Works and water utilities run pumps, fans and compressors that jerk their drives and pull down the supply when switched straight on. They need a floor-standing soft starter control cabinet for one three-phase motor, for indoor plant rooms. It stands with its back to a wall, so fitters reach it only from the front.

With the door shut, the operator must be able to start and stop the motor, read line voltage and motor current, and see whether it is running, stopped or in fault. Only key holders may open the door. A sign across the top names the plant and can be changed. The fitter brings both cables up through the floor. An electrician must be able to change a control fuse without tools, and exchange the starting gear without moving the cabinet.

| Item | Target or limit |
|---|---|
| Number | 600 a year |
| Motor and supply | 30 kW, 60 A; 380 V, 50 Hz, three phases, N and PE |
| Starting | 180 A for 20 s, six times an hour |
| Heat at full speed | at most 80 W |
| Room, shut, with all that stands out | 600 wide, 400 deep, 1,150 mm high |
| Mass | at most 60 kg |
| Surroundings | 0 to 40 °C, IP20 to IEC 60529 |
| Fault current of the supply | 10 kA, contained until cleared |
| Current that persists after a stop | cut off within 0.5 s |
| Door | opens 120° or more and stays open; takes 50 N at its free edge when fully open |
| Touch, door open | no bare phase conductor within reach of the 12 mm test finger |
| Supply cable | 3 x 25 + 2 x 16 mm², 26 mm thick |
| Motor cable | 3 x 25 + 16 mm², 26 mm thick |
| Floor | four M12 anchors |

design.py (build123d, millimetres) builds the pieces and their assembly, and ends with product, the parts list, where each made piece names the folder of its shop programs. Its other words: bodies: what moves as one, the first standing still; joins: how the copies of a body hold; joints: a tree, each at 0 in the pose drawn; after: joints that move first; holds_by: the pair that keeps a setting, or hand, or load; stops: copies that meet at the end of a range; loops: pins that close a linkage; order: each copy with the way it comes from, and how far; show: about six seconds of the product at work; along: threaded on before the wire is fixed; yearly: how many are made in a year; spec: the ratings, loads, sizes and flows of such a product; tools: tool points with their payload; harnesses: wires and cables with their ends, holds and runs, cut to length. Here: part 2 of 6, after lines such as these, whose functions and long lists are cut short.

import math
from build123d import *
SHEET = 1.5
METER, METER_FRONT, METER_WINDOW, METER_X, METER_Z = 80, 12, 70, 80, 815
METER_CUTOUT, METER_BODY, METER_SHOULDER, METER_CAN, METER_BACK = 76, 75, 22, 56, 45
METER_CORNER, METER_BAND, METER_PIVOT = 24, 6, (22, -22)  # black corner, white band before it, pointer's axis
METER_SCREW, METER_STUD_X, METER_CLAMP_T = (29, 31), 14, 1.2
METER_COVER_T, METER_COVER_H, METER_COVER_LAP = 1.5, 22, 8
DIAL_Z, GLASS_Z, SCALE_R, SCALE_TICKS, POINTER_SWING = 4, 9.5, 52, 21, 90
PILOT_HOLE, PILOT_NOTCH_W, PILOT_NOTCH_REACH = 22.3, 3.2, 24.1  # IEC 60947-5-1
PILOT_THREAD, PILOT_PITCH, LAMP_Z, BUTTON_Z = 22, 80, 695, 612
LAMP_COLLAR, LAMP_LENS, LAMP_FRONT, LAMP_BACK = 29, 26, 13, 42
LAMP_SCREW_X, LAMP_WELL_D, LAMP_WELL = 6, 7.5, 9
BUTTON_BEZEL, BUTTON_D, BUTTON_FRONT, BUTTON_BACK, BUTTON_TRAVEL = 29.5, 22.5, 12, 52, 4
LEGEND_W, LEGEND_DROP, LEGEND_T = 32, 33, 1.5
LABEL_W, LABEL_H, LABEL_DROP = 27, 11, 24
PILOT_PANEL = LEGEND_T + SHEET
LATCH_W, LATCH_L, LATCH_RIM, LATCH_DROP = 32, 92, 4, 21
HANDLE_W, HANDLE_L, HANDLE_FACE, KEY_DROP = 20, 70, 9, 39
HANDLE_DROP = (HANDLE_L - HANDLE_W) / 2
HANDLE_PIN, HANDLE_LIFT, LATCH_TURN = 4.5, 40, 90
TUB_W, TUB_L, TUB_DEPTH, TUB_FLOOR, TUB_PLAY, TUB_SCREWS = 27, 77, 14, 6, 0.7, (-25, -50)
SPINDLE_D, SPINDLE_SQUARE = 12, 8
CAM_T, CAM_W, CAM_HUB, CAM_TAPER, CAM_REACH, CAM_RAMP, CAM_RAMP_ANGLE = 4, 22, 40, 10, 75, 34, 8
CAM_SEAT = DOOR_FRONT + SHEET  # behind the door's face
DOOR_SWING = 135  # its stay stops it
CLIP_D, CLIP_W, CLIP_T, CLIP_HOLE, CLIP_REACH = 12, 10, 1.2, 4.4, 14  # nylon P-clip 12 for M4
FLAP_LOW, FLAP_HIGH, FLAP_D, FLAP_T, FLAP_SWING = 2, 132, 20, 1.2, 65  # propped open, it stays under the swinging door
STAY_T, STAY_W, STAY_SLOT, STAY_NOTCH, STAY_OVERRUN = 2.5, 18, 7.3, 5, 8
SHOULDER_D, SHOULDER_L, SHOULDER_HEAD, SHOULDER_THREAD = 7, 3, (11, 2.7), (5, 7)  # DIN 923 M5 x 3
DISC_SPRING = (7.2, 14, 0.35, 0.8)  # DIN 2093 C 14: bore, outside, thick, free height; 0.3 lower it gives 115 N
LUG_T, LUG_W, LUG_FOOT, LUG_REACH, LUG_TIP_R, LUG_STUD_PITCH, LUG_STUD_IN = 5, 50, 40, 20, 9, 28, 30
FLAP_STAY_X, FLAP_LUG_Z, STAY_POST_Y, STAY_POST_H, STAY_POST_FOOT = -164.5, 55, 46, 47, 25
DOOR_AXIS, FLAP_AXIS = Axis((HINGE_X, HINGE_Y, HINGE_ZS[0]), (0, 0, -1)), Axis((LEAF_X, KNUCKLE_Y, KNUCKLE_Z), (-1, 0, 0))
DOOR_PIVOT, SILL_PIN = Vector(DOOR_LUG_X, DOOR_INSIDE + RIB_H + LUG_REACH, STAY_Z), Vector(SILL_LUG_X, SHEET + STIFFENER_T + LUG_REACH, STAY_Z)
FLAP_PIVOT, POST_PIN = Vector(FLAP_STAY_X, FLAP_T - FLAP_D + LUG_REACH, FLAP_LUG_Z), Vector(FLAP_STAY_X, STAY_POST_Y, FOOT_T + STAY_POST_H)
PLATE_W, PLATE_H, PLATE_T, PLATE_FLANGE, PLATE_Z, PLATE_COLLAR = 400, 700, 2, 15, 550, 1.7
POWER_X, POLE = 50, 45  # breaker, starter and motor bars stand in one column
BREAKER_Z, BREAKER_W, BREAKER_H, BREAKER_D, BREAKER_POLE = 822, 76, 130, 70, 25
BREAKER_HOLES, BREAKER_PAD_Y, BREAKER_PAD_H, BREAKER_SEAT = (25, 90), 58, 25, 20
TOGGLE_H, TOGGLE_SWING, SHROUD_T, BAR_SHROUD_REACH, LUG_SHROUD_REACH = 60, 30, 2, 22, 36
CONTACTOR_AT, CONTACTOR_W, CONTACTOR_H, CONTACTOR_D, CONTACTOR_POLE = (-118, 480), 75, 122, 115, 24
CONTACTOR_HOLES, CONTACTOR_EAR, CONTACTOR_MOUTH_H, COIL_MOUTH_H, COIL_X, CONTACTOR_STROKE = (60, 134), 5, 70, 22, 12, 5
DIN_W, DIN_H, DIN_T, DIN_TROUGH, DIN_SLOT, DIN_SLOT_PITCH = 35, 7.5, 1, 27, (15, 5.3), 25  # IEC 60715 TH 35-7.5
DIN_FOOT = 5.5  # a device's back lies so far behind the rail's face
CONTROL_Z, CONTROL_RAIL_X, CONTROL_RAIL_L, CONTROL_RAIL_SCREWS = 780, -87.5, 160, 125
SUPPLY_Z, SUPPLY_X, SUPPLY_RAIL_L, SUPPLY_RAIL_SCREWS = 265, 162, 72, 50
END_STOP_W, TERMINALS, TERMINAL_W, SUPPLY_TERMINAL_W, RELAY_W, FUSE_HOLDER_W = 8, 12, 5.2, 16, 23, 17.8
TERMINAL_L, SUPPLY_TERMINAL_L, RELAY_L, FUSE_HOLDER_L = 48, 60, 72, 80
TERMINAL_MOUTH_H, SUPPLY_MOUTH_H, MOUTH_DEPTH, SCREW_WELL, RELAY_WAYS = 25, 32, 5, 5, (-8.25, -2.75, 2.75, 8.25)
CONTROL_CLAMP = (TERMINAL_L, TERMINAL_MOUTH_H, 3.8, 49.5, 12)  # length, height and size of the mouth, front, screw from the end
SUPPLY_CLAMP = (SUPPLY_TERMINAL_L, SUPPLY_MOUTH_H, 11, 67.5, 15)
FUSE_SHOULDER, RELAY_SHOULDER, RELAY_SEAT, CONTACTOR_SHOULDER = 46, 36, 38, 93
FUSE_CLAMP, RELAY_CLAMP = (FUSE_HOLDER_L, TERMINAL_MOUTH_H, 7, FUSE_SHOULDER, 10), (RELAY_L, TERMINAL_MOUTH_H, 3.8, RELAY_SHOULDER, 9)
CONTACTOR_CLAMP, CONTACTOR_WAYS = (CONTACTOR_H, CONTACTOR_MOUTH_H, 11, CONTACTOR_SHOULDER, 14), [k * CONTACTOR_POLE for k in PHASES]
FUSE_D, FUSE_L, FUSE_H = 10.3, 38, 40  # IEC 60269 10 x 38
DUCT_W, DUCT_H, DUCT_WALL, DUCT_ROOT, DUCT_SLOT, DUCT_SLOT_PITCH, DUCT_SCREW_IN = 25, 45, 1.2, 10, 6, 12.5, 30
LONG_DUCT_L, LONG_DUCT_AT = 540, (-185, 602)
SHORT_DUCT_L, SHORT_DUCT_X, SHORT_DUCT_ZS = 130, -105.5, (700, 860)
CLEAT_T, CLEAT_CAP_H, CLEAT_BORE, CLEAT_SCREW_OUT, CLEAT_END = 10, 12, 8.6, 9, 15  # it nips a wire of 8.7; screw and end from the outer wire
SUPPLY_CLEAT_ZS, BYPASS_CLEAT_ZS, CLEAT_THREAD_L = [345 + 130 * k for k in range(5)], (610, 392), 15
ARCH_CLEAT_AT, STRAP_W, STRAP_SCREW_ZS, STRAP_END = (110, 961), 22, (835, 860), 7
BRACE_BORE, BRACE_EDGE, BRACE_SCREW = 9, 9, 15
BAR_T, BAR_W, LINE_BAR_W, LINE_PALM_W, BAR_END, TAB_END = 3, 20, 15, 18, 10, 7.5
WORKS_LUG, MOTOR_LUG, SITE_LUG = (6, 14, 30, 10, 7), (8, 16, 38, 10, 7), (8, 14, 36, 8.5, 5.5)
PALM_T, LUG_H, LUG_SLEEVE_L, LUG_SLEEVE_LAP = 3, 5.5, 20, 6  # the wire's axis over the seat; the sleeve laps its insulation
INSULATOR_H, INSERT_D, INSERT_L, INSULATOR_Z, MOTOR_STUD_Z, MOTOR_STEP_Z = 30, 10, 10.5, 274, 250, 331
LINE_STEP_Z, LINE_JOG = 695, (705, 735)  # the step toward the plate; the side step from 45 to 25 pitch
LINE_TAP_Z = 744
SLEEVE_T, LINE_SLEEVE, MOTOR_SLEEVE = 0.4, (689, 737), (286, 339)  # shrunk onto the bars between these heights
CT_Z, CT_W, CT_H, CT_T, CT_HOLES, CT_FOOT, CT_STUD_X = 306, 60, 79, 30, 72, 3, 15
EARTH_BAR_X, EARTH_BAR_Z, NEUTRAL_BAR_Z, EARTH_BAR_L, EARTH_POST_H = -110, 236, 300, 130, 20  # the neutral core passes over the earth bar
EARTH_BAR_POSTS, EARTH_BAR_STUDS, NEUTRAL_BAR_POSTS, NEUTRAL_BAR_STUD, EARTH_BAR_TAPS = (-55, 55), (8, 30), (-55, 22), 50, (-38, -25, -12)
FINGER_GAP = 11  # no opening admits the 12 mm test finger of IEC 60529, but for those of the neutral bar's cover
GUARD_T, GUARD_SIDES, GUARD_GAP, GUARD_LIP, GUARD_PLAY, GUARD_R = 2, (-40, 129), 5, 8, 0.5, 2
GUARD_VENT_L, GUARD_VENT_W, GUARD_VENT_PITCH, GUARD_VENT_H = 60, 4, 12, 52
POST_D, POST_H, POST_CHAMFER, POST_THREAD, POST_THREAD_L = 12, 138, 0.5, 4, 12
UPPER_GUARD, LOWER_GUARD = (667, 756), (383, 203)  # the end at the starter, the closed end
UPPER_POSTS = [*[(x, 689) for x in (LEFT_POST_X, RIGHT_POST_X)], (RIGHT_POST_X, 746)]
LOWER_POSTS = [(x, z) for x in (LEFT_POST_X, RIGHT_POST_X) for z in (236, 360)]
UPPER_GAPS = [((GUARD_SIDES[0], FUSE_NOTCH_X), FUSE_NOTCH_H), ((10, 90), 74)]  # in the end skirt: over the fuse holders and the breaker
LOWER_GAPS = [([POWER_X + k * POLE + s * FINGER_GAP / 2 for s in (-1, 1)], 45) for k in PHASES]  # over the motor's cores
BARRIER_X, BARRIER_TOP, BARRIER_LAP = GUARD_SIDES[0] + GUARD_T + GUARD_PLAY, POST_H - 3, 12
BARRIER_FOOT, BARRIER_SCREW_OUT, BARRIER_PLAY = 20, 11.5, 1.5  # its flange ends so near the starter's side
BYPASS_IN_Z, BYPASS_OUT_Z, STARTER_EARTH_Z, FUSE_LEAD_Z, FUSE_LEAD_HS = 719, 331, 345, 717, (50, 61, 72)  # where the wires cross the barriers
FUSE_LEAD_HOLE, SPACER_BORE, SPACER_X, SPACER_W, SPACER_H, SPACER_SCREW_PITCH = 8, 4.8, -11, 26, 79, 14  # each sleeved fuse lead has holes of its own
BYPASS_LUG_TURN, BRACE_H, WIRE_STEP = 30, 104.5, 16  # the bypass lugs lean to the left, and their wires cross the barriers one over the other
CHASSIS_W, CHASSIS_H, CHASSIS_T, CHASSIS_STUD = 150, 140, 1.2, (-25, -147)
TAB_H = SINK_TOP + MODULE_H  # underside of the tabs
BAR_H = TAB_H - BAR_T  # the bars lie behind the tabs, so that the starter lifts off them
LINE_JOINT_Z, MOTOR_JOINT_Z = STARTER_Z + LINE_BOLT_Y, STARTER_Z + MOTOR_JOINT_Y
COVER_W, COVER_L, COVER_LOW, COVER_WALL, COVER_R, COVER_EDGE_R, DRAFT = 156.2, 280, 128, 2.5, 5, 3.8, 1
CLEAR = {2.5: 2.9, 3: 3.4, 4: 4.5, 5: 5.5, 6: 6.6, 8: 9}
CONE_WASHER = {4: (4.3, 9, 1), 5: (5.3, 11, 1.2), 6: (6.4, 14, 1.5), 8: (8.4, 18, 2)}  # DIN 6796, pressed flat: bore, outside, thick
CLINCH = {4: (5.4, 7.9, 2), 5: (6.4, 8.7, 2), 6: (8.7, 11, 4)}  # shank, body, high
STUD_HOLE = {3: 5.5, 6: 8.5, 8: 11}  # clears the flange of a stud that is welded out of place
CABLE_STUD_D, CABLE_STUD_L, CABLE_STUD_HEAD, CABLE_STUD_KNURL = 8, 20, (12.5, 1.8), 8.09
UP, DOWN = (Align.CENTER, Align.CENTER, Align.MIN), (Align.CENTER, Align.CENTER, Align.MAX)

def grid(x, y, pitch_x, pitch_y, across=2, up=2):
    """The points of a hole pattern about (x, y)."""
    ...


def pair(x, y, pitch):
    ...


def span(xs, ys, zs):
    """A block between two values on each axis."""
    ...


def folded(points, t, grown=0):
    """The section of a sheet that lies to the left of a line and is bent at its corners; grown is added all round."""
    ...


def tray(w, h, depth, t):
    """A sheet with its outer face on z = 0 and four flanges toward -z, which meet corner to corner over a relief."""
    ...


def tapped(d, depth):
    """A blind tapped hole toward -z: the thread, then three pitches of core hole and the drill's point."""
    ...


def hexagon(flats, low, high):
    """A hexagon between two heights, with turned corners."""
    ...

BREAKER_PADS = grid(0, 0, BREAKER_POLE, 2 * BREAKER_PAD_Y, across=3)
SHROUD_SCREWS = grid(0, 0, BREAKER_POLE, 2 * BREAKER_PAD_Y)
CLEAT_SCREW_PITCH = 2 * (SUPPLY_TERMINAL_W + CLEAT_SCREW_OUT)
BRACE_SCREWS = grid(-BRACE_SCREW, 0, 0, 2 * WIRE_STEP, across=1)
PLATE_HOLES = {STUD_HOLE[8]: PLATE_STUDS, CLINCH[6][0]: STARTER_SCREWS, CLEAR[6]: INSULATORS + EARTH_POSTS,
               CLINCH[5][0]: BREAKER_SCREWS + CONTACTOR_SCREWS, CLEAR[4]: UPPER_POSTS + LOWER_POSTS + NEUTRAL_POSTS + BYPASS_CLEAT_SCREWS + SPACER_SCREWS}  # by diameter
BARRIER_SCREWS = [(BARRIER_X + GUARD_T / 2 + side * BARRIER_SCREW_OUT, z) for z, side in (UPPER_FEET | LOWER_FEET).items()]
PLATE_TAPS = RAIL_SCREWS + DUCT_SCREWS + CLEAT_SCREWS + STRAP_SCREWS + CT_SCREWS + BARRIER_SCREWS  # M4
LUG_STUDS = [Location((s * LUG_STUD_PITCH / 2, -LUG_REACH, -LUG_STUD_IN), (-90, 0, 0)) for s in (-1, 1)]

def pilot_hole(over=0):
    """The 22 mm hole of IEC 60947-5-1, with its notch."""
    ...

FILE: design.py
def make_harness_clip():
    """Drawn closed. Origin: under the bundle, which runs along y."""
    outside = CLIP_D / 2 + CLIP_T
    with BuildPart() as clip:
        with BuildSketch(Plane.XZ):
            Rectangle(CLIP_REACH + CLIP_W / 2, 2 * CLIP_T, align=Align.MIN)
            with Locations((0, outside)):
                Circle(outside)
                Circle(CLIP_D / 2, mode=Mode.SUBTRACT)
        extrude(amount=CLIP_W / 2, both=True)
        fillet(clip.edges().filter_by(Axis.Z).group_by(Axis.X)[-1], 0.4 * CLIP_W)
        with Locations((CLIP_REACH, 0)):
            Hole(CLIP_HOLE / 2)
    return clip.part


# ---- Stays

def angle_lug(width, reach, foot):
    """An angle that stands on y = -reach. Origin: its tapped hole, on the outer face."""
    with BuildPart() as angle:
        extrude(Plane.YZ * folded([(LUG_TIP_R, 0), (-reach, 0), (-reach, -foot)], LUG_T), width / 2, both=True)
        fillet(angle.edges().filter_by(Axis.Z).group_by(Axis.Y)[-1], LUG_TIP_R - 1)
        Hole(SHOULDER_THREAD[0] / 2)
    return angle.part


def make_stay_lug():
    with BuildPart() as lug:
        add(angle_lug(LUG_W, LUG_REACH, LUG_FOOT))
        fillet(lug.edges().filter_by(Axis.Y).group_by(Axis.Z)[0], LUG_T)
        with Locations(LUG_STUDS):
            Hole(STUD_HOLE[6] / 2)
    return lug.part


def make_stay_post():
    """Welded on the front foot angle."""
    return angle_lug(STAY_W + 2, STAY_POST_H, STAY_POST_FOOT)


def stay(pivot, pin, hinge, swing, notch=0):
    """Along x from its pivot. The slot's far end meets the fixed pin when the hinge has turned by swing."""
    shut = round((pin - pivot).length) - STAY_OVERRUN
    drawn = round((pin - hinge.position - (pivot - hinge.position).rotate(hinge, swing)).length - (STAY_SLOT - SHOULDER_D) / 2, 1)
    with BuildPart() as link:
        with BuildSketch():
            SlotCenterPoint((drawn / 2, 0), (drawn, 0), STAY_W)
            if notch:
                SlotCenterPoint((drawn, notch / 2), (drawn, notch), STAY_W)
                SlotCenterPoint((drawn, notch / 2), (drawn, notch), STAY_SLOT, mode=Mode.SUBTRACT)
            SlotCenterPoint(((shut + drawn) / 2, 0), (drawn, 0), STAY_SLOT, mode=Mode.SUBTRACT)
            Circle(STAY_SLOT / 2, mode=Mode.SUBTRACT)
        extrude(amount=STAY_T / 2, both=True)
    return link.part


def make_door_stay():
    return stay(DOOR_PIVOT, SILL_PIN, DOOR_AXIS, DOOR_SWING)


def make_flap_stay():
    """Its notch drops over the pin and props the flap open; it is lifted by hand to let go."""
    return stay(FLAP_PIVOT, POST_PIN, FLAP_AXIS, FLAP_SWING, STAY_NOTCH)


def make_stay_spring():
    """A disc spring, drawn free: the screw's head presses it down by 0.3."""
    bore, outside, thick, high = DISC_SPRING
    with BuildPart() as spring:
        with BuildSketch(Plane.XZ):
            Polygon((outside / 2, 0), (outside / 2, thick), (bore / 2, high), (bore / 2, high - thick), align=None)
        revolve(axis=Axis.Z)
    return spring.part


# ---- Swing-handle latch: about its spindle, z = 0 on the door's face

def make_latch_housing():
    with BuildPart() as housing:
        with BuildSketch():
            with Locations((0, -LATCH_DROP)):
                SlotOverall(LATCH_L, LATCH_W, rotation=90)
        extrude(amount=LATCH_RIM)
        fillet(housing.edges().group_by(Axis.Z)[-1], 2.5)
        with BuildSketch():
            with Locations((0, -HANDLE_DROP)):
                SlotOverall(TUB_L, TUB_W, rotation=90)
        extrude(amount=-TUB_DEPTH)
        Cylinder(11, CAM_SEAT - 0.2, align=DOWN)
        with BuildSketch(Plane.XY.offset(-TUB_FLOOR)):  # the handle's pocket
            Circle(HANDLE_W / 2 + 2)
            with Locations((0, -HANDLE_DROP)):
                SlotOverall(HANDLE_L + 0.6, HANDLE_W + 0.6, rotation=90)
        extrude(amount=TUB_FLOOR + LATCH_RIM, mode=Mode.SUBTRACT)
        add(span((-6, 6), (-56, -50), (-TUB_FLOOR, 1)))  # the folded handle rests here
        Hole(SPINDLE_D / 2 + 0.1)
        with BuildSketch(Plane.XY.offset(-CAM_SEAT)):  # a quarter turn for the spindle's lug
            Circle(9.2)
            with Locations((-2, -2)):
                Rectangle(12, 12, align=Align.MIN, mode=Mode.INTERSECT)
        extrude(amount=3.5, mode=Mode.SUBTRACT)
        with Locations([(0, y, -TUB_DEPTH) for y in TUB_SCREWS]):
            Cylinder(2, 7, align=UP, mode=Mode.SUBTRACT)
    return housing.part


def make_latch_spindle():
    with BuildPart() as spindle:
        with BuildSketch(Plane.YZ):  # the tongue on which the handle swings
            with Locations((0, HANDLE_PIN)):
                Circle(2.5)
                Rectangle(5, HANDLE_PIN + TUB_FLOOR, align=(Align.CENTER, Align.MAX))
                Circle(1.3, mode=Mode.SUBTRACT)
        extrude(amount=5, both=True)
        with Locations((0, 0, -TUB_FLOOR)):
            Cylinder(8, 1.35, align=UP)
            Cylinder(SPINDLE_D / 2, CAM_SEAT - TUB_FLOOR, align=DOWN)
        add(span((0, 8.5), (-2, 2), (-CAM_SEAT, 3 - CAM_SEAT)))
        with Locations((0, 0, -CAM_SEAT)):
            Box(SPINDLE_SQUARE, SPINDLE_SQUARE, CAM_T - 0.2, align=DOWN)
        with Locations((0, 0, -CAM_SEAT - CAM_T)):
            Cylinder(2.5, 11, align=UP, mode=Mode.SUBTRACT)
    return spindle.part


def make_latch_handle():
    with BuildPart() as handle:
        with BuildSketch(Plane.XY.offset(1)):
            with Locations((0, -HANDLE_DROP)):
                SlotOverall(HANDLE_L, HANDLE_W, rotation=90)
        extrude(amount=HANDLE_FACE - 1)
        fillet(handle.edges().group_by(Axis.Z)[-1], 3)
        add(span((-5.1, 5.1), (-3, 7), (1, HANDLE_PIN + 2.8)), mode=Mode.SUBTRACT)
        with Locations((0, 0, HANDLE_PIN)):
            Cylinder(1.25, 12, rotation=(0, 90, 0))
        with BuildSketch(Plane.XY.offset(HANDLE_FACE)):  # the key cylinder's rim
            with Locations((0, -KEY_DROP)):
                Circle(6)
                Circle(5.4, mode=Mode.SUBTRACT)
        extrude(amount=-0.5, mode=Mode.SUBTRACT)
        with Locations((0, -KEY_DROP, HANDLE_FACE)):
            Box(2.2, 7.5, 6, align=DOWN, mode=Mode.SUBTRACT)
    return handle.part


def make_latch_clamp():
    side = TUB_W / 2 + 1.5
    with BuildPart() as clamp:
        section = folded([(side, -SHEET), (side, -TUB_DEPTH), (-side, -TUB_DEPTH), (-side, -SHEET)], 1.2)
        extrude(Plane.XZ.offset(-sum(TUB_SCREWS) / 2) * section, 20, both=True)
        with Locations([(0, y) for y in TUB_SCREWS]):
            Hole(CLEAR[4] / 2)
    return clamp.part


def make_latch_cam():
    """Its leading edge is bent into a ramp, which draws the door onto the gasket."""
    knee = Vector(-CAM_W / 2 - CAM_T, 0)
    tip = knee + Vector(-CAM_RAMP, 0).rotate(Axis.Z, CAM_RAMP_ANGLE)
    flank, neck = Vector(0, CAM_HUB / 2).rotate(Axis.Z, -CAM_TAPER), CAM_REACH - CAM_W
    with BuildPart() as cam:
        with BuildSketch() as outline:
            Polygon((0, 0), (CAM_REACH, 0), (CAM_REACH, CAM_W / 2), (neck, CAM_W / 2), flank, align=None)
            mirror(about=Plane.XZ)
            Circle(CAM_HUB / 2)
            fillet(outline.vertices().sort_by_distance((CAM_REACH, CAM_W))[0], CAM_T)
            Rectangle(SPINDLE_SQUARE + 0.2, SPINDLE_SQUARE + 0.2, mode=Mode.SUBTRACT)
        extrude(amount=-CAM_T)
        extrude(Plane.YZ.offset(CAM_REACH - CAM_W / 2) * folded([(0, 0), knee, tip], CAM_T), CAM_W / 2, both=True)
    return cam.part


# ---- Moving-iron meters: about the bezel's middle, z = 0 on the door's face

def meter_window(corner):
    """The square window less its lower right corner."""
    half = METER_WINDOW / 2
    with BuildSketch() as window:
        Polygon((-half, -half), (half - corner, -half), (half, corner - half), (half, half), (-half, half), align=None)
    return window.sketch


def make_meter_case():
    with BuildPart() as case:
        with BuildSketch():
            RectangleRounded(METER, METER, 1.5)
        extrude(amount=METER_FRONT)
        fillet(case.edges().group_by(Axis.Z)[-1], 0.8)
        Box(METER_BODY, METER_BODY, METER_SHOULDER, align=DOWN)
        Cylinder(METER_CAN / 2, METER_BACK, align=DOWN)
        extrude(Plane.XY.offset(GLASS_Z) * meter_window(METER_CORNER), METER_FRONT, mode=Mode.SUBTRACT)
        with Locations((0, 0, DIAL_Z)):
            Box(METER_WINDOW, METER_WINDOW, GLASS_Z - DIAL_Z, align=UP, mode=Mode.SUBTRACT)
        with Locations((*METER_PIVOT, DIAL_Z)):
            Cylinder(1.05, 8, align=DOWN, mode=Mode.SUBTRACT)
        with BuildSketch(Plane.XY.offset(METER_FRONT)):  # zero screw
            with Locations((30, -30)):
                Circle(3)
                Circle(2.5, mode=Mode.SUBTRACT)
                Rectangle(5.4, 0.8, rotation=45)
        extrude(amount=-0.8, mode=Mode.SUBTRACT)
        with Locations([(s * METER_SCREW[0], s * METER_SCREW[1], -METER_SHOULDER) for s in (-1, 1)]):
            Cylinder(1.5, 9, align=UP, mode=Mode.SUBTRACT)
        add(make_meter_studs(), mode=Mode.SUBTRACT)
    return case.part


def make_meter_dial():
    with BuildPart() as dial:
        with Locations((0, 0, DIAL_Z)):
            Box(METER_WINDOW, METER_WINDOW, 1, align=UP)
        with BuildSketch(Plane((*METER_PIVOT, DIAL_Z + 1))):
            for length, width, count in ((4, 0.6, SCALE_TICKS), (7, 1, 5)):
                with PolarLocations(SCALE_R - length / 2, count, 90, POINTER_SWING, endpoint=True):
                    Rectangle(length, width)
        extrude(amount=-0.4, mode=Mode.SUBTRACT)
        with Locations((*METER_PIVOT, DIAL_Z)):
            Hole(1.5)
            with Locations((-6, -2), (2, 6)):  # the pointer's pegs
                Cylinder(0.5, 3.5, align=UP)
    return dial.part


def make_meter_mask():
    """The white band over the movement."""
    with BuildPart() as mask:
        with BuildSketch(Plane.XY.offset(GLASS_Z)):
            add(meter_window(METER_CORNER))
            add(meter_window(METER_CORNER + METER_BAND), mode=Mode.SUBTRACT)
        extrude(amount=METER_FRONT - GLASS_Z)
    return mask.part


def make_meter_glass():
    with BuildPart() as glass:
        extrude(Plane.XY.offset(GLASS_Z) * meter_window(METER_CORNER + METER_BAND), 1.5)
    return glass.part


def make_meter_pointer():
    with BuildPart() as pointer:
        with BuildSketch(Plane((*METER_PIVOT, DIAL_Z + 2.5))):
            Polygon((3, -1.5), (3, 1.5), (-20, 1.5), (2 - SCALE_R, 0.4), (2 - SCALE_R, -0.4), (-20, -1.5), align=None)
        extrude(amount=0.5)
        with Locations((*METER_PIVOT, DIAL_Z + 2.5)):
            Cylinder(1, 10.5, align=DOWN)
            Cylinder(1, GLASS_Z - DIAL_Z - 2.6, align=UP)
    return pointer.part


def make_meter_studs():
    with BuildPart() as studs:
        with Locations([(s * METER_STUD_X, 0, -METER_BACK) for s in (-1, 1)]):
            Cylinder(4.5, 2, align=DOWN)
            Cylinder(2, 20)
            add(hexagon(7, -6.2, -3))
    return studs.part


def make_meter_clamp():
    leg = METER_CUTOUT / 2 + 2
    with BuildPart() as clamp:
        section = folded([(leg, -SHEET), (leg, -METER_SHOULDER), (METER_SCREW[1] - 5, -METER_SHOULDER)], METER_CLAMP_T)
        extrude(Plane.YZ.offset(METER_SCREW[0]) * section, 6, both=True)
        with Locations(METER_SCREW):
            Hole(CLEAR[3] / 2)
    return clamp.part


def make_meter_cover():
    """Pushed onto the can over the live studs; the leads leave below."""
    with BuildPart() as cover:
        with Locations((0, 0, METER_COVER_LAP - METER_BACK)):
            Cylinder(METER_CAN / 2 + METER_COVER_T, METER_COVER_H, align=DOWN)
            fillet(cover.edges().sort_by(Axis.Z)[0], METER_COVER_T)
            Cylinder(METER_CAN / 2, METER_COVER_H - METER_COVER_T, align=DOWN, mode=Mode.SUBTRACT)
            Box(2 * METER_STUD_X + 8, METER_CAN, METER_COVER_LAP + 8, align=(Align.CENTER, Align.MAX, Align.MAX), mode=Mode.SUBTRACT)
    return cover.part


# ---- Lamps and buttons of 22 mm: z = 0 under the collar

def make_legend_holder():
    with BuildPart() as holder:
        with BuildSketch() as outline:
            Circle(LEGEND_W / 2)
            Rectangle(LEGEND_W, LEGEND_DROP, align=(Align.CENTER, Align.MAX))
            fillet(outline.vertices().group_by(Axis.Y)[0], 1.5)
            add(pilot_hole(), mode=Mode.SUBTRACT)
        extrude(amount=-LEGEND_T)
        with BuildSketch():  # the label's frame
            with Locations((0, -LABEL_DROP)):
                RectangleRounded(LEGEND_W - 1, LABEL_H + 5, 1)
                Rectangle(LABEL_W, LABEL_H, mode=Mode.SUBTRACT)
        extrude(amount=1.2)
    return holder.part


def make_legend_label():
    with BuildPart() as label:
        with Locations((0, -LABEL_DROP)):
            Box(LABEL_W, LABEL_H, 0.8, align=UP)
    return label.part


def make_lamp_body():
    with BuildPart() as body:
        Cylinder(LAMP_COLLAR / 2, 3, align=UP)
        Cylinder(PILOT_THREAD / 2, LAMP_BACK, align=DOWN)
        with Locations([(s * LAMP_SCREW_X, 0, -LAMP_BACK) for s in (-1, 1)]):  # the terminals lie in wells
            Cylinder(LAMP_WELL_D / 2, LAMP_WELL, align=UP, mode=Mode.SUBTRACT)
        add(make_lamp_terminals(), mode=Mode.SUBTRACT)
    return body.part


def make_lamp_lens():
    with BuildPart() as lens:
        with Locations((0, 0, 3)):
            Cylinder(LAMP_COLLAR / 2 - 0.5, 5, align=UP)
            Cylinder(LAMP_LENS / 2, LAMP_FRONT - 3, align=UP)
        fillet(lens.edges().sort_by(Axis.Z)[-1], 2.5)
    return lens.part


def make_lamp_terminals():
    with BuildPart() as screws:
        with Locations([(s * LAMP_SCREW_X, 0, LAMP_WELL - LAMP_BACK) for s in (-1, 1)]):
            Box(6.5, 6.5, 1, align=DOWN)
            Cylinder(3.2, 4, align=DOWN)
            Cylinder(1.75, 5, align=UP)
            with Locations((0, 0, -4)):
                Box(6.5, 0.8, 2.4, mode=Mode.SUBTRACT)
    return screws.part


def make_ring_nut():
    with BuildPart() as nut:
        with BuildSketch(Plane.XY.offset(-PILOT_PANEL)):
            Circle(LAMP_COLLAR / 2)
            with PolarLocations(LAMP_COLLAR / 2 + 0.5, 12):
                Circle(1.5, mode=Mode.SUBTRACT)
            Circle(PILOT_THREAD / 2, mode=Mode.SUBTRACT)
        extrude(amount=-5)
    return nut.part


def make_button_barrel():
    with BuildPart() as barrel:
        Cylinder(BUTTON_BEZEL / 2, BUTTON_FRONT, align=UP)
        chamfer(barrel.edges().sort_by(Axis.Z)[-1], 1.5)
        Cylinder(PILOT_THREAD / 2, 18, align=DOWN)
        with Locations((0, 0, 1)):
            Cylinder(BUTTON_D / 2 + 0.15, BUTTON_FRONT, align=UP, mode=Mode.SUBTRACT)
        with Locations((0, PILOT_THREAD / 2)):
            Box(PILOT_NOTCH_W - 0.2, 2.4, PILOT_PANEL - 0.2, align=DOWN)  # key
    return barrel.part


def make_button():
    with BuildPart() as button:
        with Locations((0, 0, BUTTON_FRONT)):
            Cylinder(BUTTON_D / 2, BUTTON_FRONT - 1 - BUTTON_TRAVEL, align=DOWN)
        fillet(button.edges().sort_by(Axis.Z)[-1], 0.8)
    return button.part


def make_contact_block():
    with BuildPart() as block:
        with BuildSketch(Plane.XY.offset(-14)):
            RectangleRounded(30, 40, 2)
        extrude(amount=-10)
        Cylinder(PILOT_THREAD / 2, 18, align=DOWN, mode=Mode.SUBTRACT)
        add(span((-5, 5), (-19, 19), (-24, -BUTTON_BACK)))
        with Locations([(0, s * 14, -BUTTON_BACK) for s in (-1, 1)]):
            Cylinder(3.3, 3, align=UP, mode=Mode.SUBTRACT)
            Box(5, 0.8, 4, align=UP, mode=Mode.SUBTRACT)
    return block.part


# ================================================================ Mounting plate and switchgear

def make_mounting_plate():
    """Origin: the middle of its face."""
    half = PLATE_W / 2
    with BuildPart() as plate:
        extrude(Plane.XZ * folded([(half, -PLATE_FLANGE), (half, 0), (-half, 0), (-half, -PLATE_FLANGE)], PLATE_T), PLATE_H / 2, both=True)
        with Locations([(x, z - PLATE_Z, -PLATE_T) for x, z in PLATE_TAPS]):  # extruded collars lengthen the M4 threads
            Cylinder((4 + PLATE_T) / 2, PLATE_COLLAR, align=DOWN)
        with BuildSketch(Plane((0, -PLATE_Z, 0))):
            for d, places in (*PLATE_HOLES.items(), (4, PLATE_TAPS)):
                with Locations(places):
                    Circle(d / 2)
        extrude(amount=-PLATE_T - PLATE_COLLAR, mode=Mode.SUBTRACT)
    return plate.part


def din_rail(length, screws):
    """IEC 60715 TH 35-7.5, slotted."""
    trough, lip = DIN_TROUGH / 2, DIN_W / 2
    with BuildPart() as rail:
        with BuildSketch(Plane.YZ):
            Polygon((0, 0), (trough, 0), (trough, DIN_H - DIN_T), (lip, DIN_H - DIN_T), (lip, DIN_H),
                    (trough - DIN_T, DIN_H), (trough - DIN_T, DIN_T), (0, DIN_T), align=None)
            mirror(about=Plane.YZ)
        extrude(amount=length / 2, both=True)
        with BuildSketch():
            with GridLocations(DIN_SLOT_PITCH, 0, screws // DIN_SLOT_PITCH + 1, 1):
                SlotOverall(*DIN_SLOT)
        extrude(amount=DIN_T, mode=Mode.SUBTRACT)
    return rail.part


def make_control_rail():
    return din_rail(CONTROL_RAIL_L, CONTROL_RAIL_SCREWS)


def make_supply_rail():
    return din_rail(SUPPLY_RAIL_L, SUPPLY_RAIL_SCREWS)


def rail_device(width, length, shoulder, nose, front):
    """A case with a foot for the 35 mm rail; heights are over the mounting plate."""
    back = DIN_H - DIN_FOOT
    with BuildPart() as case:
        with Locations((0, 0, back)):
            Box(width, length, shoulder - back, align=UP)
            Box(width, nose, front - back, align=UP)
            Box(width, DIN_W - 3, DIN_FOOT, align=UP, mode=Mode.SUBTRACT)
        with Locations((0, 0, DIN_H)):
            Box(width, DIN_W + 0.2, DIN_T + 0.2, align=DOWN, mode=Mode.SUBTRACT)
    return case.part


def clamp_ways(xs, length, height, mouth, front, inset, sides=(-1, 1)):
    """The wire mouths of screw terminals in the ends of a case, with their screws' wells from the front."""
    return [shape for x in xs for s in sides for shape in (
        span((x - mouth / 2, x + mouth / 2), (s * length / 2, s * (length / 2 - MOUTH_DEPTH)), (height - mouth / 2, height + mouth / 2)),
        Solid.make_cylinder(0.45 * mouth, SCREW_WELL, Plane((x, s * (length / 2 - inset), front - SCREW_WELL))))]


def screw_clamps(xs, length, height, mouth, front, inset):
    """A yoke and a slotted screw behind each mouth."""
    head = front - SCREW_WELL - height
    with BuildPart() as clamps:
        with Locations([(x, s * (length / 2 - inset), height) for x in xs for s in (-1, 1)]):
            Box(mouth - 0.2, 2 * (inset - MOUTH_DEPTH), 2 * mouth)
            Cylinder(0.35 * mouth, head, align=UP)
            with Locations((0, 0, head)):
                Box(mouth, mouth / 6, mouth / 4, align=DOWN, mode=Mode.SUBTRACT)
    return clamps.part


def terminal_link(length, height, mouth, front, inset):
    """The metal of a rail terminal: a current bar between two clamps."""
    with BuildPart() as link:
        add(screw_clamps([0], length, height, mouth, front, inset))
        with Locations((0, 0, height)):
            Box(mouth - 0.2, length - 2 * MOUTH_DEPTH, mouth / 3)
    return link.part


def terminal_case(width, shoulder, nose, length, height, mouth, front, inset):
    with BuildPart() as case:
        add(rail_device(width, length, shoulder, nose, front))
        add(clamp_ways([0], length, height, mouth, front, inset), mode=Mode.SUBTRACT)
        add(terminal_link(length, height, mouth, front, inset), mode=Mode.SUBTRACT)
    return case.part


def make_control_terminal():
    return terminal_case(TERMINAL_W, 39, 33, *CONTROL_CLAMP)


def make_control_link():
    return terminal_link(*CONTROL_CLAMP)


def make_supply_terminal():
    return terminal_case(SUPPLY_TERMINAL_W, 52.5, 42, *SUPPLY_CLAMP)


def make_supply_link():
    return terminal_link(*SUPPLY_CLAMP)


def make_end_stop():
    with BuildPart() as stop:
        add(rail_device(END_STOP_W, 44, 20, 24, 36))
        with Locations((0, 0, 36)):
            Hole(2.5, 6)
    return stop.part


def make_fuse_holder():
    with BuildPart() as holder:
        add(rail_device(FUSE_HOLDER_W, FUSE_HOLDER_L, FUSE_SHOULDER, 45, 64))
        add(span((-7.1, 7.1), (-21.6, 21.6), (FUSE_H - 7, 64)), mode=Mode.SUBTRACT)
        add(clamp_ways([0], *FUSE_CLAMP), mode=Mode.SUBTRACT)
        add(make_fuse_terminals(), mode=Mode.SUBTRACT)
    return holder.part


def make_fuse_terminals():
    return screw_clamps([0], *FUSE_CLAMP)


def make_fuse_carrier():
    with BuildPart() as carrier:
        add(span((-7, 7), (-21.5, 21.5), (FUSE_H - 7, 66)))
        add(span((-7, 7), (15, 21.5), (66, 71)))
        with Locations((0, 0, FUSE_H)):
            Cylinder(FUSE_D / 2, FUSE_L + 1.5, rotation=(90, 0, 0), mode=Mode.SUBTRACT)
            Box(FUSE_D, FUSE_L + 1.5, 7, align=DOWN, mode=Mode.SUBTRACT)
    return carrier.part


def make_fuse():
    with BuildPart() as fuse:
        Cylinder(FUSE_D / 2 - 0.3, FUSE_L, rotation=(90, 0, 0))
        with GridLocations(0, FUSE_L - 10, 1, 2):
            Cylinder(FUSE_D / 2, 10, rotation=(90, 0, 0))
    return fuse.part


def make_relay_socket():
    with BuildPart() as socket:
        add(rail_device(RELAY_W, RELAY_L, RELAY_SHOULDER, 30, RELAY_SEAT))
        add(clamp_ways(RELAY_WAYS, *RELAY_CLAMP), mode=Mode.SUBTRACT)
        add(make_relay_terminals(), mode=Mode.SUBTRACT)
    return socket.part


def make_relay_terminals():
    return screw_clamps(RELAY_WAYS, *RELAY_CLAMP)


def make_relay():
    with BuildPart() as relay:
        with Locations((0, 0, RELAY_SEAT)):
            Box(21.5, 28, 36, align=UP)
        fillet(relay.edges().group_by(Axis.Z)[-1], 1)
    return relay.part


def duct(length, screws):
    """Slotted wiring duct along x; its fingers end in a bead for the lid."""
    half, inner, neck = DUCT_W / 2, DUCT_W / 2 - DUCT_WALL, DUCT_H - 6
    with BuildPart() as part:
        with BuildSketch(Plane.YZ):
            Polygon((0, 0), (half, 0), (half, neck), (inner - 0.6, neck + 1.5), (inner - 0.6, DUCT_H - 2), (inner, DUCT_H - 2), (inner - 0.4, DUCT_H),
                    (inner - 1.8, DUCT_H), (inner - 1.8, neck + 1), (inner, neck - 0.6), (inner, DUCT_WALL), (0, DUCT_WALL), align=None)
            mirror(about=Plane.YZ)
        extrude(amount=length / 2, both=True)
        with Locations((0, 0, DUCT_ROOT)):
            with GridLocations(DUCT_SLOT_PITCH, 0, int(length / DUCT_SLOT_PITCH), 1):
                Box(DUCT_SLOT, DUCT_W, DUCT_H, align=UP, mode=Mode.SUBTRACT)
        with GridLocations((length - 2 * DUCT_SCREW_IN) / (screws - 1), 0, screws, 1):
            Hole(CLEAR[4] / 2)
    return part.part


def duct_lid(length):
    half, inner = DUCT_W / 2, DUCT_W / 2 - DUCT_WALL
    with BuildPart() as lid:
        with BuildSketch(Plane.YZ):
            Polygon((0, 0), (inner, 0), (inner, -2.1), (inner - 0.5, -2.1), (inner, -4), (half, -4), (half, DUCT_WALL), (0, DUCT_WALL), align=None)
            mirror(about=Plane.YZ)
        extrude(amount=length / 2, both=True)
    return lid.part


def make_long_duct():
    with BuildPart() as part:
        add(duct(LONG_DUCT_L, 3))
        with Locations([(round((z - LONG_DUCT_AT[1]) / DUCT_SLOT_PITCH) * DUCT_SLOT_PITCH, -DUCT_W / 2, DUCT_ROOT) for z in SHORT_DUCT_ZS]):
            Box(2 * DUCT_SLOT_PITCH, DUCT_W, DUCT_H, align=UP, mode=Mode.SUBTRACT)  # two fingers are broken out at each short duct
    return part.part


def make_short_duct():
    return duct(SHORT_DUCT_L, 2)


def make_long_duct_lid():
    return duct_lid(LONG_DUCT_L)


def make_short_duct_lid():
    return duct_lid(SHORT_DUCT_L)


def cleat_half(pitch, height):
    """One half of a cleat for three power wires, which run along z; it lies under y = 0."""
    with BuildPart() as half:
        with BuildSketch():
            Rectangle(2 * (pitch + CLEAT_END), height, align=(Align.CENTER, Align.MAX))
            with GridLocations(pitch, 0, 3, 1):
                Circle(CLEAT_BORE / 2, mode=Mode.SUBTRACT)
        extrude(amount=CLEAT_T / 2, both=True)
    return half.part


def drilled_cleat_half(pitch, height):
    with BuildPart() as half:
        add(cleat_half(pitch, height))
        with Locations(Plane.XZ):
            with Locations(pair(0, 0, 2 * (pitch + CLEAT_SCREW_OUT))):
                Hole(CLEAR[4] / 2)
    return half.part


def make_supply_cleat():
    return drilled_cleat_half(SUPPLY_TERMINAL_W, SUPPLY_MOUTH_H)


def make_supply_cleat_cap():
    return drilled_cleat_half(SUPPLY_TERMINAL_W, CLEAT_CAP_H)


def make_bypass_cleat():
    """Screwed on from behind the plate."""
    with BuildPart() as half:
        add(cleat_half(CONTACTOR_POLE, CONTACTOR_MOUTH_H))
        with Locations(Rot(-90, 0, 0), Location((0, -CONTACTOR_MOUTH_H, 0), (90, 0, 0))):
            with Locations(pair(0, 0, 2 * (CONTACTOR_POLE + CLEAT_SCREW_OUT))):
                add(tapped(POST_THREAD, CLEAT_THREAD_L), mode=Mode.SUBTRACT)
    return half.part


def make_bypass_cleat_cap():
    return drilled_cleat_half(CONTACTOR_POLE, CLEAT_CAP_H)


def make_cleat_strap():
    """Carries the cleat of the supply wires' arch, above the plate. Origin: under that cleat."""
    screws = [(0, z - ARCH_CLEAT_AT[1]) for z in STRAP_SCREW_ZS]
    low, high = screws[0][1] - STRAP_END, CLEAT_SCREW_PITCH / 2 + STRAP_END
    with BuildPart() as strap:
        with BuildSketch():
            with Locations((0, (low + high) / 2)):
                RectangleRounded(STRAP_W, high - low, 3)
        extrude(amount=PLATE_T)
        with Locations(screws):
            Hole(CLEAR[4] / 2)
        with GridLocations(0, CLEAT_SCREW_PITCH, 1, 2):
            Hole(CLINCH[4][0] / 2)
    return strap.part


def make_wire_brace():
    """Holds three bypass wires together where they pass a barrier. Origin: the middle wire."""
    with BuildPart() as brace:
        with BuildSketch():
            with Locations((-BRACE_SCREW / 2, 0)):
                RectangleRounded(BRACE_SCREW + 2 * BRACE_EDGE, 2 * (WIRE_STEP + BRACE_EDGE), 4)
        extrude(amount=CLEAT_T / 2, both=True)
        with GridLocations(0, WIRE_STEP, 1, 3):
            Hole(BRACE_BORE / 2)
        with Locations(BRACE_SCREWS):
            Hole(CLEAR[4] / 2)
    return brace.part


def make_lead_spacer():
    """Holds the three unfused leads of the control fuses apart. It stands on y = 0, screwed on from behind the plate."""
    with BuildPart() as spacer:
        with BuildSketch() as outline:
            Rectangle(SPACER_W, SPACER_H, align=(Align.CENTER, Align.MIN))
            fillet(outline.vertices().group_by(Axis.Y)[-1], 4)
        extrude(amount=CLEAT_T / 2, both=True)
        with Locations([(0, h) for h in FUSE_LEAD_HS]):
            Hole(SPACER_BORE / 2)
        with Locations(Plane.XZ):
            with Locations(pair(0, 0, SPACER_SCREW_PITCH)):
                add(tapped(POST_THREAD, CLEAT_THREAD_L), mode=Mode.SUBTRACT)
    return spacer.part


def make_breaker_case():
    with BuildPart() as case:
        Box(BREAKER_W, BREAKER_H, BREAKER_D, align=UP)
        with Locations((0, 0, BREAKER_D)):
            Box(BREAKER_W - 6, 50, 4, align=UP)
        with Locations((0, 0, BREAKER_PAD_H - 4)):
            with GridLocations(BREAKER_POLE, BREAKER_H, 3, 2):
                Box(18, 30, BREAKER_D, align=UP, mode=Mode.SUBTRACT)
            with Locations(BREAKER_PADS):
                Cylinder(3.5, 14, align=DOWN, mode=Mode.SUBTRACT)
        with Locations((0, 0, BREAKER_D)):
            with GridLocations(*BREAKER_HOLES, 2, 2):
                CounterBoreHole(2.7, 4.6, BREAKER_D - BREAKER_SEAT)
            with Locations(SHROUD_SCREWS):
                Hole(1.5, 9)
        with BuildSketch(Plane.YZ):  # the toggle's gate
            with Locations((0, TOGGLE_H)):
                Circle(12.1)
                for angle in (-TOGGLE_SWING / 2, 0, TOGGLE_SWING / 2):
                    Rectangle(8, 30, rotation=angle, align=(Align.CENTER, Align.MIN))
        extrude(amount=6.1, both=True, mode=Mode.SUBTRACT)
    return case.part


def make_breaker_toggle():
    """Drawn off."""
    with BuildPart() as toggle:
        with BuildSketch(Plane.YZ):
            with Locations((0, TOGGLE_H)):
                Circle(12)
                RectangleRounded(8, 32, 2, rotation=TOGGLE_SWING / 2, align=(Align.CENTER, Align.MIN))
        extrude(amount=6, both=True)
    return toggle.part


def make_breaker_pads():
    with BuildPart() as pads:
        with Locations([(x, y, BREAKER_PAD_H) for x, y in BREAKER_PADS]):
            Box(16.5, 14, 4, align=DOWN)
            Hole(3)
    return pads.part


def shroud(window, reach):
    """Covers the three terminals at one end of the breaker, down to the plate."""
    end = BREAKER_H / 2
    with BuildPart() as cover:
        add(span((-BREAKER_W / 2, BREAKER_W / 2), (end - 15, end + reach), (1, BREAKER_D + SHROUD_T)))
        Box(BREAKER_W, BREAKER_H, BREAKER_D, align=UP, mode=Mode.SUBTRACT)
        with Locations(grid(0, end, BREAKER_POLE, 0, across=3, up=1)):
            Box(BREAKER_POLE - 3, 2 * (reach - SHROUD_T), BREAKER_D, align=UP, mode=Mode.SUBTRACT)
            Box(window, 2 * reach, BREAKER_PAD_H + 12, align=UP, mode=Mode.SUBTRACT)
        with Locations(pair(0, BREAKER_PAD_Y, BREAKER_POLE)):
            Hole(CLEAR[3] / 2)
    return cover.part


def make_supply_shroud():
    return shroud(FINGER_GAP, LUG_SHROUD_REACH)


def make_breaker_shroud():
    return shroud(BREAKER_POLE - 3, BAR_SHROUD_REACH)


def make_contactor_case():
    with BuildPart() as case:
        with BuildSketch():
            RectangleRounded(CONTACTOR_W, CONTACTOR_HOLES[1] + 14, 4)
        extrude(amount=CONTACTOR_EAR)
        Box(CONTACTOR_W, CONTACTOR_H, CONTACTOR_SHOULDER, align=UP)
        Box(CONTACTOR_W, 70, CONTACTOR_D, align=UP)
        chamfer(case.edges().group_by(Axis.Z)[-1], 2)
        with GridLocations(*CONTACTOR_HOLES, 2, 2):
            Hole(CLEAR[5] / 2)
        add(clamp_ways(CONTACTOR_WAYS, *CONTACTOR_CLAMP), mode=Mode.SUBTRACT)
        add(clamp_ways((-COIL_X, COIL_X), CONTACTOR_H, COIL_MOUTH_H, 5, CONTACTOR_SHOULDER, 6, sides=[1]), mode=Mode.SUBTRACT)
        add(make_contactor_terminals(), mode=Mode.SUBTRACT)
        with Locations((0, 0, CONTACTOR_D)):
            Box(20.2, 10.2, 8, align=DOWN, mode=Mode.SUBTRACT)
        with Locations((0, 0, CONTACTOR_D - 8)):
            Box(60.2, 16.2, 20 + CONTACTOR_STROKE, align=DOWN, mode=Mode.SUBTRACT)
    return case.part

def make_contactor_terminals():
    return screw_clamps(CONTACTOR_WAYS, *CONTACTOR_CLAMP)


def make_contactor_armature():
    """The contact carrier with its position flag, drawn open."""
    with BuildPart() as armature:
        with Locations((0, 0, CONTACTOR_D - 8)):
            Box(20, 10, 9, align=UP)
            Box(60, 16, 20, align=DOWN)
    return armature.part


def make_meter_transformer():
    """Window 30.5 x 10.5 along y, round the middle motor bar."""
    with BuildPart() as case:
        Box(CT_W, CT_T, CT_H, align=UP)
        fillet(case.edges().filter_by(Axis.Y).group_by(Axis.Z)[-1], 8)
        Box(CT_HOLES + 12, 16, CT_FOOT, align=UP)
        with Locations((0, 0, INSULATOR_H + BAR_T / 2)):
            Box(30.5, CT_T, 10.5, mode=Mode.SUBTRACT)
            Cylinder(12.2, CT_T, rotation=(90, 0, 0), mode=Mode.SUBTRACT)
        with Locations([(s * CT_STUD_X, 0, CT_H) for s in (-1, 1)]):
            Cylinder(4.5, 2, align=UP)
            Cylinder(2, 8, align=UP)
            add(hexagon(7, 3, 6.2))
        with Locations(pair(0, 0, CT_HOLES)):
            Hole(CLEAR[4] / 2)
    return case.part


def make_insulator():
    with BuildPart() as post:
        Cylinder(12, INSULATOR_H, align=UP)
        with BuildSketch(Plane.XY.offset(9)):
            RegularPolygon(15, 8)
        extrude(amount=12)
        with Locations((0, 0, 0), (0, 0, INSULATOR_H)):
            Cylinder(INSERT_D / 2, 2 * (INSERT_L + 1), mode=Mode.SUBTRACT)
    return post.part


def make_insulator_insert():
    with BuildPart() as insert:
        Cylinder(INSERT_D / 2, INSERT_L + 1, align=UP)
        Cylinder(3, INSERT_L, align=UP, mode=Mode.SUBTRACT)
    return insert.part


def make_earth_post():
    with BuildPart() as post:
        add(hexagon(10, 0, EARTH_POST_H))
        Hole(3)
    return post.part


def make_tube_lug(stud, palm, length, barrel, bore):
    """Origin: under its hole; the barrel points to +y."""
    neck = CONE_WASHER[stud][1] / 2 + 0.5
    with BuildPart() as lug:
        with BuildSketch(Plane.XZ.offset(-neck)):
            with Locations((0, LUG_H)):
                Circle(barrel / 2)
        extrude(amount=neck - length)
        with BuildSketch(Plane.YZ):  # the tube is pressed flat toward the palm
            Polygon((neck, PALM_T - 1), (neck + barrel - 1, 2 * LUG_H + 1), (neck, 2 * LUG_H + 1), align=None)
        extrude(amount=barrel, both=True, mode=Mode.SUBTRACT)
        with BuildSketch():
            SlotCenterPoint((0, neck / 2), (0, neck), palm)
        extrude(amount=PALM_T)
        Hole(CONE_WASHER[stud][0] / 2)
        with Locations(Location((0, length, LUG_H), (-90, 0, 0))):
            Hole(bore / 2, length - neck - barrel)
    return lug.part


def make_lug_sleeve():
    """Shrunk over a lug's barrel and the wire's insulation. Origin: under the barrel's end."""
    with BuildPart() as sleeve:
        with BuildSketch(Plane.XZ.offset(-LUG_SLEEVE_LAP)):
            with Locations((0, LUG_H)):
                Circle(WORKS_LUG[3] / 2 + SLEEVE_T)
                Circle(WORKS_LUG[3] / 2, mode=Mode.SUBTRACT)
        extrude(amount=LUG_SLEEVE_L)
    return sleeve.part


def copper_bar(underside, holes):
    """A bar of 20 x 3 along y, bent flatwise; holes are (y, diameter)."""
    with BuildPart() as bar:
        extrude(Plane.YZ * folded(underside, BAR_T), BAR_W / 2, both=True)
        for y, d in holes:
            with Locations((0, y, underside[0][1])):
                Hole(d / 2)
    return bar.part


def line_bar_body(phase, grown=0):
    """From the starter's line tab up to the breaker's pad, which lies nearer the plate. Origin: under the bolt at the starter."""
    step, end, low, high = (z - LINE_JOINT_Z for z in (LINE_STEP_Z, BREAKER_Z - BREAKER_PAD_Y + LINE_BAR_W / 2, *LINE_JOG))
    shift, half, drop = phase * (BREAKER_POLE - POLE), LINE_BAR_W / 2 + grown, BREAKER_PAD_H - BAR_H
    mitre, palm = half * math.tan(math.atan2(shift, high - low) / 2), LINE_PALM_W / 2
    with BuildPart() as bar:
        extrude(Plane.YZ * folded([(-BAR_END, 0), (step, 0), (step, drop), (end, drop)], BAR_T, grown), POLE, both=True)
        with BuildSketch():
            Polygon((palm, -BAR_END), (palm, BAR_END), (half, BAR_END + BAR_T), (half, low - mitre), (shift + half, high - mitre), (shift + half, end),
                    (shift - half, end), (shift - half, high + mitre), (-half, low + mitre), (-half, BAR_END + BAR_T), (-palm, BAR_END), (-palm, -BAR_END), align=None)
        extrude(amount=TAB_H, both=True, mode=Mode.INTERSECT)
    return bar.part


def line_bar(phase):
    shift = phase * (BREAKER_POLE - POLE)
    with BuildPart() as bar:
        add(line_bar_body(phase))
        Hole(CLINCH[6][0] / 2)  # a clinch nut for the joint
        with Locations((shift, BREAKER_Z - BREAKER_PAD_Y - LINE_JOINT_Z)):
            Hole(CLEAR[6] / 2)
        with Locations((shift, LINE_TAP_Z - LINE_JOINT_Z)):
            Hole(CLINCH[4][0] / 2)  # a clinch nut for the fuse's lead
    return bar.part


def make_line_bar_l1():
    return line_bar(-1)


def make_line_bar_l2():
    return line_bar(0)


def make_line_bar_l3():
    return line_bar(1)


def make_line_sleeve(phase):
    with BuildPart() as sleeve:
        add(line_bar_body(phase, SLEEVE_T))
        add(span((-POLE, POLE), [z - LINE_JOINT_Z for z in LINE_SLEEVE], (-TAB_H, TAB_H)), mode=Mode.INTERSECT)
        add(line_bar_body(phase), mode=Mode.SUBTRACT)
    return sleeve.part


def motor_bar_line():
    """The underside of a motor bar. Origin: on its insulator."""
    stud, step, joint = (z - INSULATOR_Z for z in (MOTOR_STUD_Z, MOTOR_STEP_Z, MOTOR_JOINT_Z))
    rise = BAR_H - INSULATOR_H
    return [(stud - 12, 0), (step, 0), (step, rise), (joint + BAR_END, rise)]


def make_motor_bar():
    return copper_bar(motor_bar_line(), [(MOTOR_STUD_Z - INSULATOR_Z, CABLE_STUD_D), (0, CLEAR[6]), (MOTOR_JOINT_Z - INSULATOR_Z, CLINCH[6][0])])


def make_motor_sleeve():
    with BuildPart() as sleeve:
        extrude(Plane.YZ * folded(motor_bar_line(), BAR_T, SLEEVE_T), BAR_W / 2 + SLEEVE_T, both=True)
        add(span((-POLE, POLE), [z - INSULATOR_Z for z in MOTOR_SLEEVE], (-TAB_H, TAB_H)), mode=Mode.INTERSECT)
        add(make_motor_bar(), mode=Mode.SUBTRACT)
    return sleeve.part


def terminal_bar(posts, studs):
    """The three small holes take M5 clinch nuts."""
    holes = [(y, d) for ys, d in ((posts, CLEAR[6]), (studs, CABLE_STUD_D), (EARTH_BAR_TAPS, CLINCH[5][0])) for y in ys]
    return copper_bar([(-EARTH_BAR_L / 2, 0), (EARTH_BAR_L / 2, 0)], holes)


def make_earth_bar():
    return terminal_bar(EARTH_BAR_POSTS, EARTH_BAR_STUDS)


def make_neutral_bar():
    return terminal_bar(NEUTRAL_BAR_POSTS, [NEUTRAL_BAR_STUD])


def guard(ends, posts, gaps):
    """A hood, open toward the starter, whose left lip laps over its barrier. Its x, y and z are the mounting plate's x, z and height."""
    (near, far), (left, right), top = ends, GUARD_SIDES, POST_H + GUARD_T
    inward = math.copysign(GUARD_T, near - far)
    beyond = near + 2 * inward
    with BuildPart() as hood:
        with Locations(((left + right) / 2, (beyond + far) / 2, top)):
            add(tray(right - left, abs(far - beyond), top - GUARD_GAP, GUARD_T))
        add(span(GUARD_SIDES, (far, far + inward), (GUARD_GAP, POST_H - GUARD_T)))  # the end skirt bears on the edges of both sides
        add(span(GUARD_SIDES, (near, beyond), (0, top)), mode=Mode.SUBTRACT)
        add(span((left, BARRIER_X), (near, far + inward), (0, POST_H - GUARD_LIP)), mode=Mode.SUBTRACT)
        add(span((right - GUARD_T, right), (near, far + inward), (0, DIN_H + 1)), mode=Mode.SUBTRACT)  # the right skirt clears a rail
        add([span(xs, (far, far + inward), (0, height)) for xs, height in gaps], mode=Mode.SUBTRACT)
        fillet([e for e in hood.edges().filter_by(Plane.XY) if math.isclose(e.length, GUARD_T) and e.center().Z < POST_H - 2 * GUARD_T], GUARD_R)
        with BuildSketch(Plane.YZ.offset(right)):  # air for the heat sink
            with Locations(grid((near + far) / 2, GUARD_VENT_H, GUARD_VENT_PITCH, 0, abs(far - near) // GUARD_VENT_PITCH - 1, 1)):
                SlotOverall(GUARD_VENT_L, GUARD_VENT_W, rotation=90)
        extrude(amount=-GUARD_T, mode=Mode.SUBTRACT)
        with Locations(posts):
            Hole(CLEAR[4] / 2)
    return hood.part


def make_upper_guard():
    return guard(UPPER_GUARD, UPPER_POSTS, UPPER_GAPS)


def make_lower_guard():
    return guard(LOWER_GUARD, LOWER_POSTS, LOWER_GAPS)


def wire_window(zs, heights):
    """The opening round wires whose axes lie between these places."""
    return [(min(values) - FINGER_GAP / 2, max(values) + FINGER_GAP / 2) for values in (zs, heights)]


def barrier(ends, feet, brace_z, windows, lead_holes=()):
    """Stays on the plate, with the wires through its windows, when the hood or the starter comes off. A flange stiffens its edge
    at the starter and closes the slot there. Its x, y and z are the hood's."""
    near, far = ends
    way, inner = (1 if near > far else -1), BARRIER_X + GUARD_T
    edge, back = near + way * BARRIER_LAP, far + way * (GUARD_T + GUARD_PLAY)
    at_chassis, at_cover = (POWER_X - width / 2 - BARRIER_PLAY for width in (CHASSIS_W, COVER_W))
    foot = {1: folded([(BARRIER_X, GUARD_GAP), (BARRIER_X, 0), (BARRIER_X + BARRIER_FOOT, 0)], GUARD_T),
            -1: folded([(inner - BARRIER_FOOT, 0), (inner, 0), (inner, GUARD_GAP)], GUARD_T)}
    with BuildPart() as sheet:
        extrude(Plane.XY.offset(GUARD_GAP) * folded([(at_chassis, edge), (BARRIER_X, edge), (BARRIER_X, back)][::way], GUARD_T), BARRIER_TOP - GUARD_GAP)
        add(span((at_cover, at_chassis), (near, edge), (COVER_LOW - BARRIER_PLAY, BARRIER_TOP)), mode=Mode.SUBTRACT)  # the starter's cover overhangs
        fillet([e for e in sheet.edges() if math.isclose(e.length, GUARD_T) and (math.isclose(e.center().Y, back) or e.center().X > inner + 2 * GUARD_T)], GUARD_R / 2)
        with BuildSketch(Plane.YZ.offset(BARRIER_X)):
            with Locations([(brace_z + z, BRACE_H + h) for z, h in BRACE_SCREWS]):
                Circle(CLEAR[4] / 2)
            for place in lead_holes:
                with Locations(place):
                    Circle(FUSE_LEAD_HOLE / 2)
            for zs, heights in (*windows, wire_window([brace_z], (BRACE_H - WIRE_STEP, BRACE_H + WIRE_STEP))):
                with Locations((zs[0], heights[0])):
                    RectangleRounded(zs[1] - zs[0], heights[1] - heights[0], 2 * GUARD_R, align=Align.MIN)
        extrude(amount=GUARD_T, mode=Mode.SUBTRACT)
        for z, side in feet.items():
            extrude(Plane.XZ.offset(-z) * foot[side], BARRIER_FOOT / 2, both=True)
        with Locations([(x, z) for x, z in BARRIER_SCREWS if z in feet]):
            Hole(CLEAR[4] / 2)
    return sheet.part
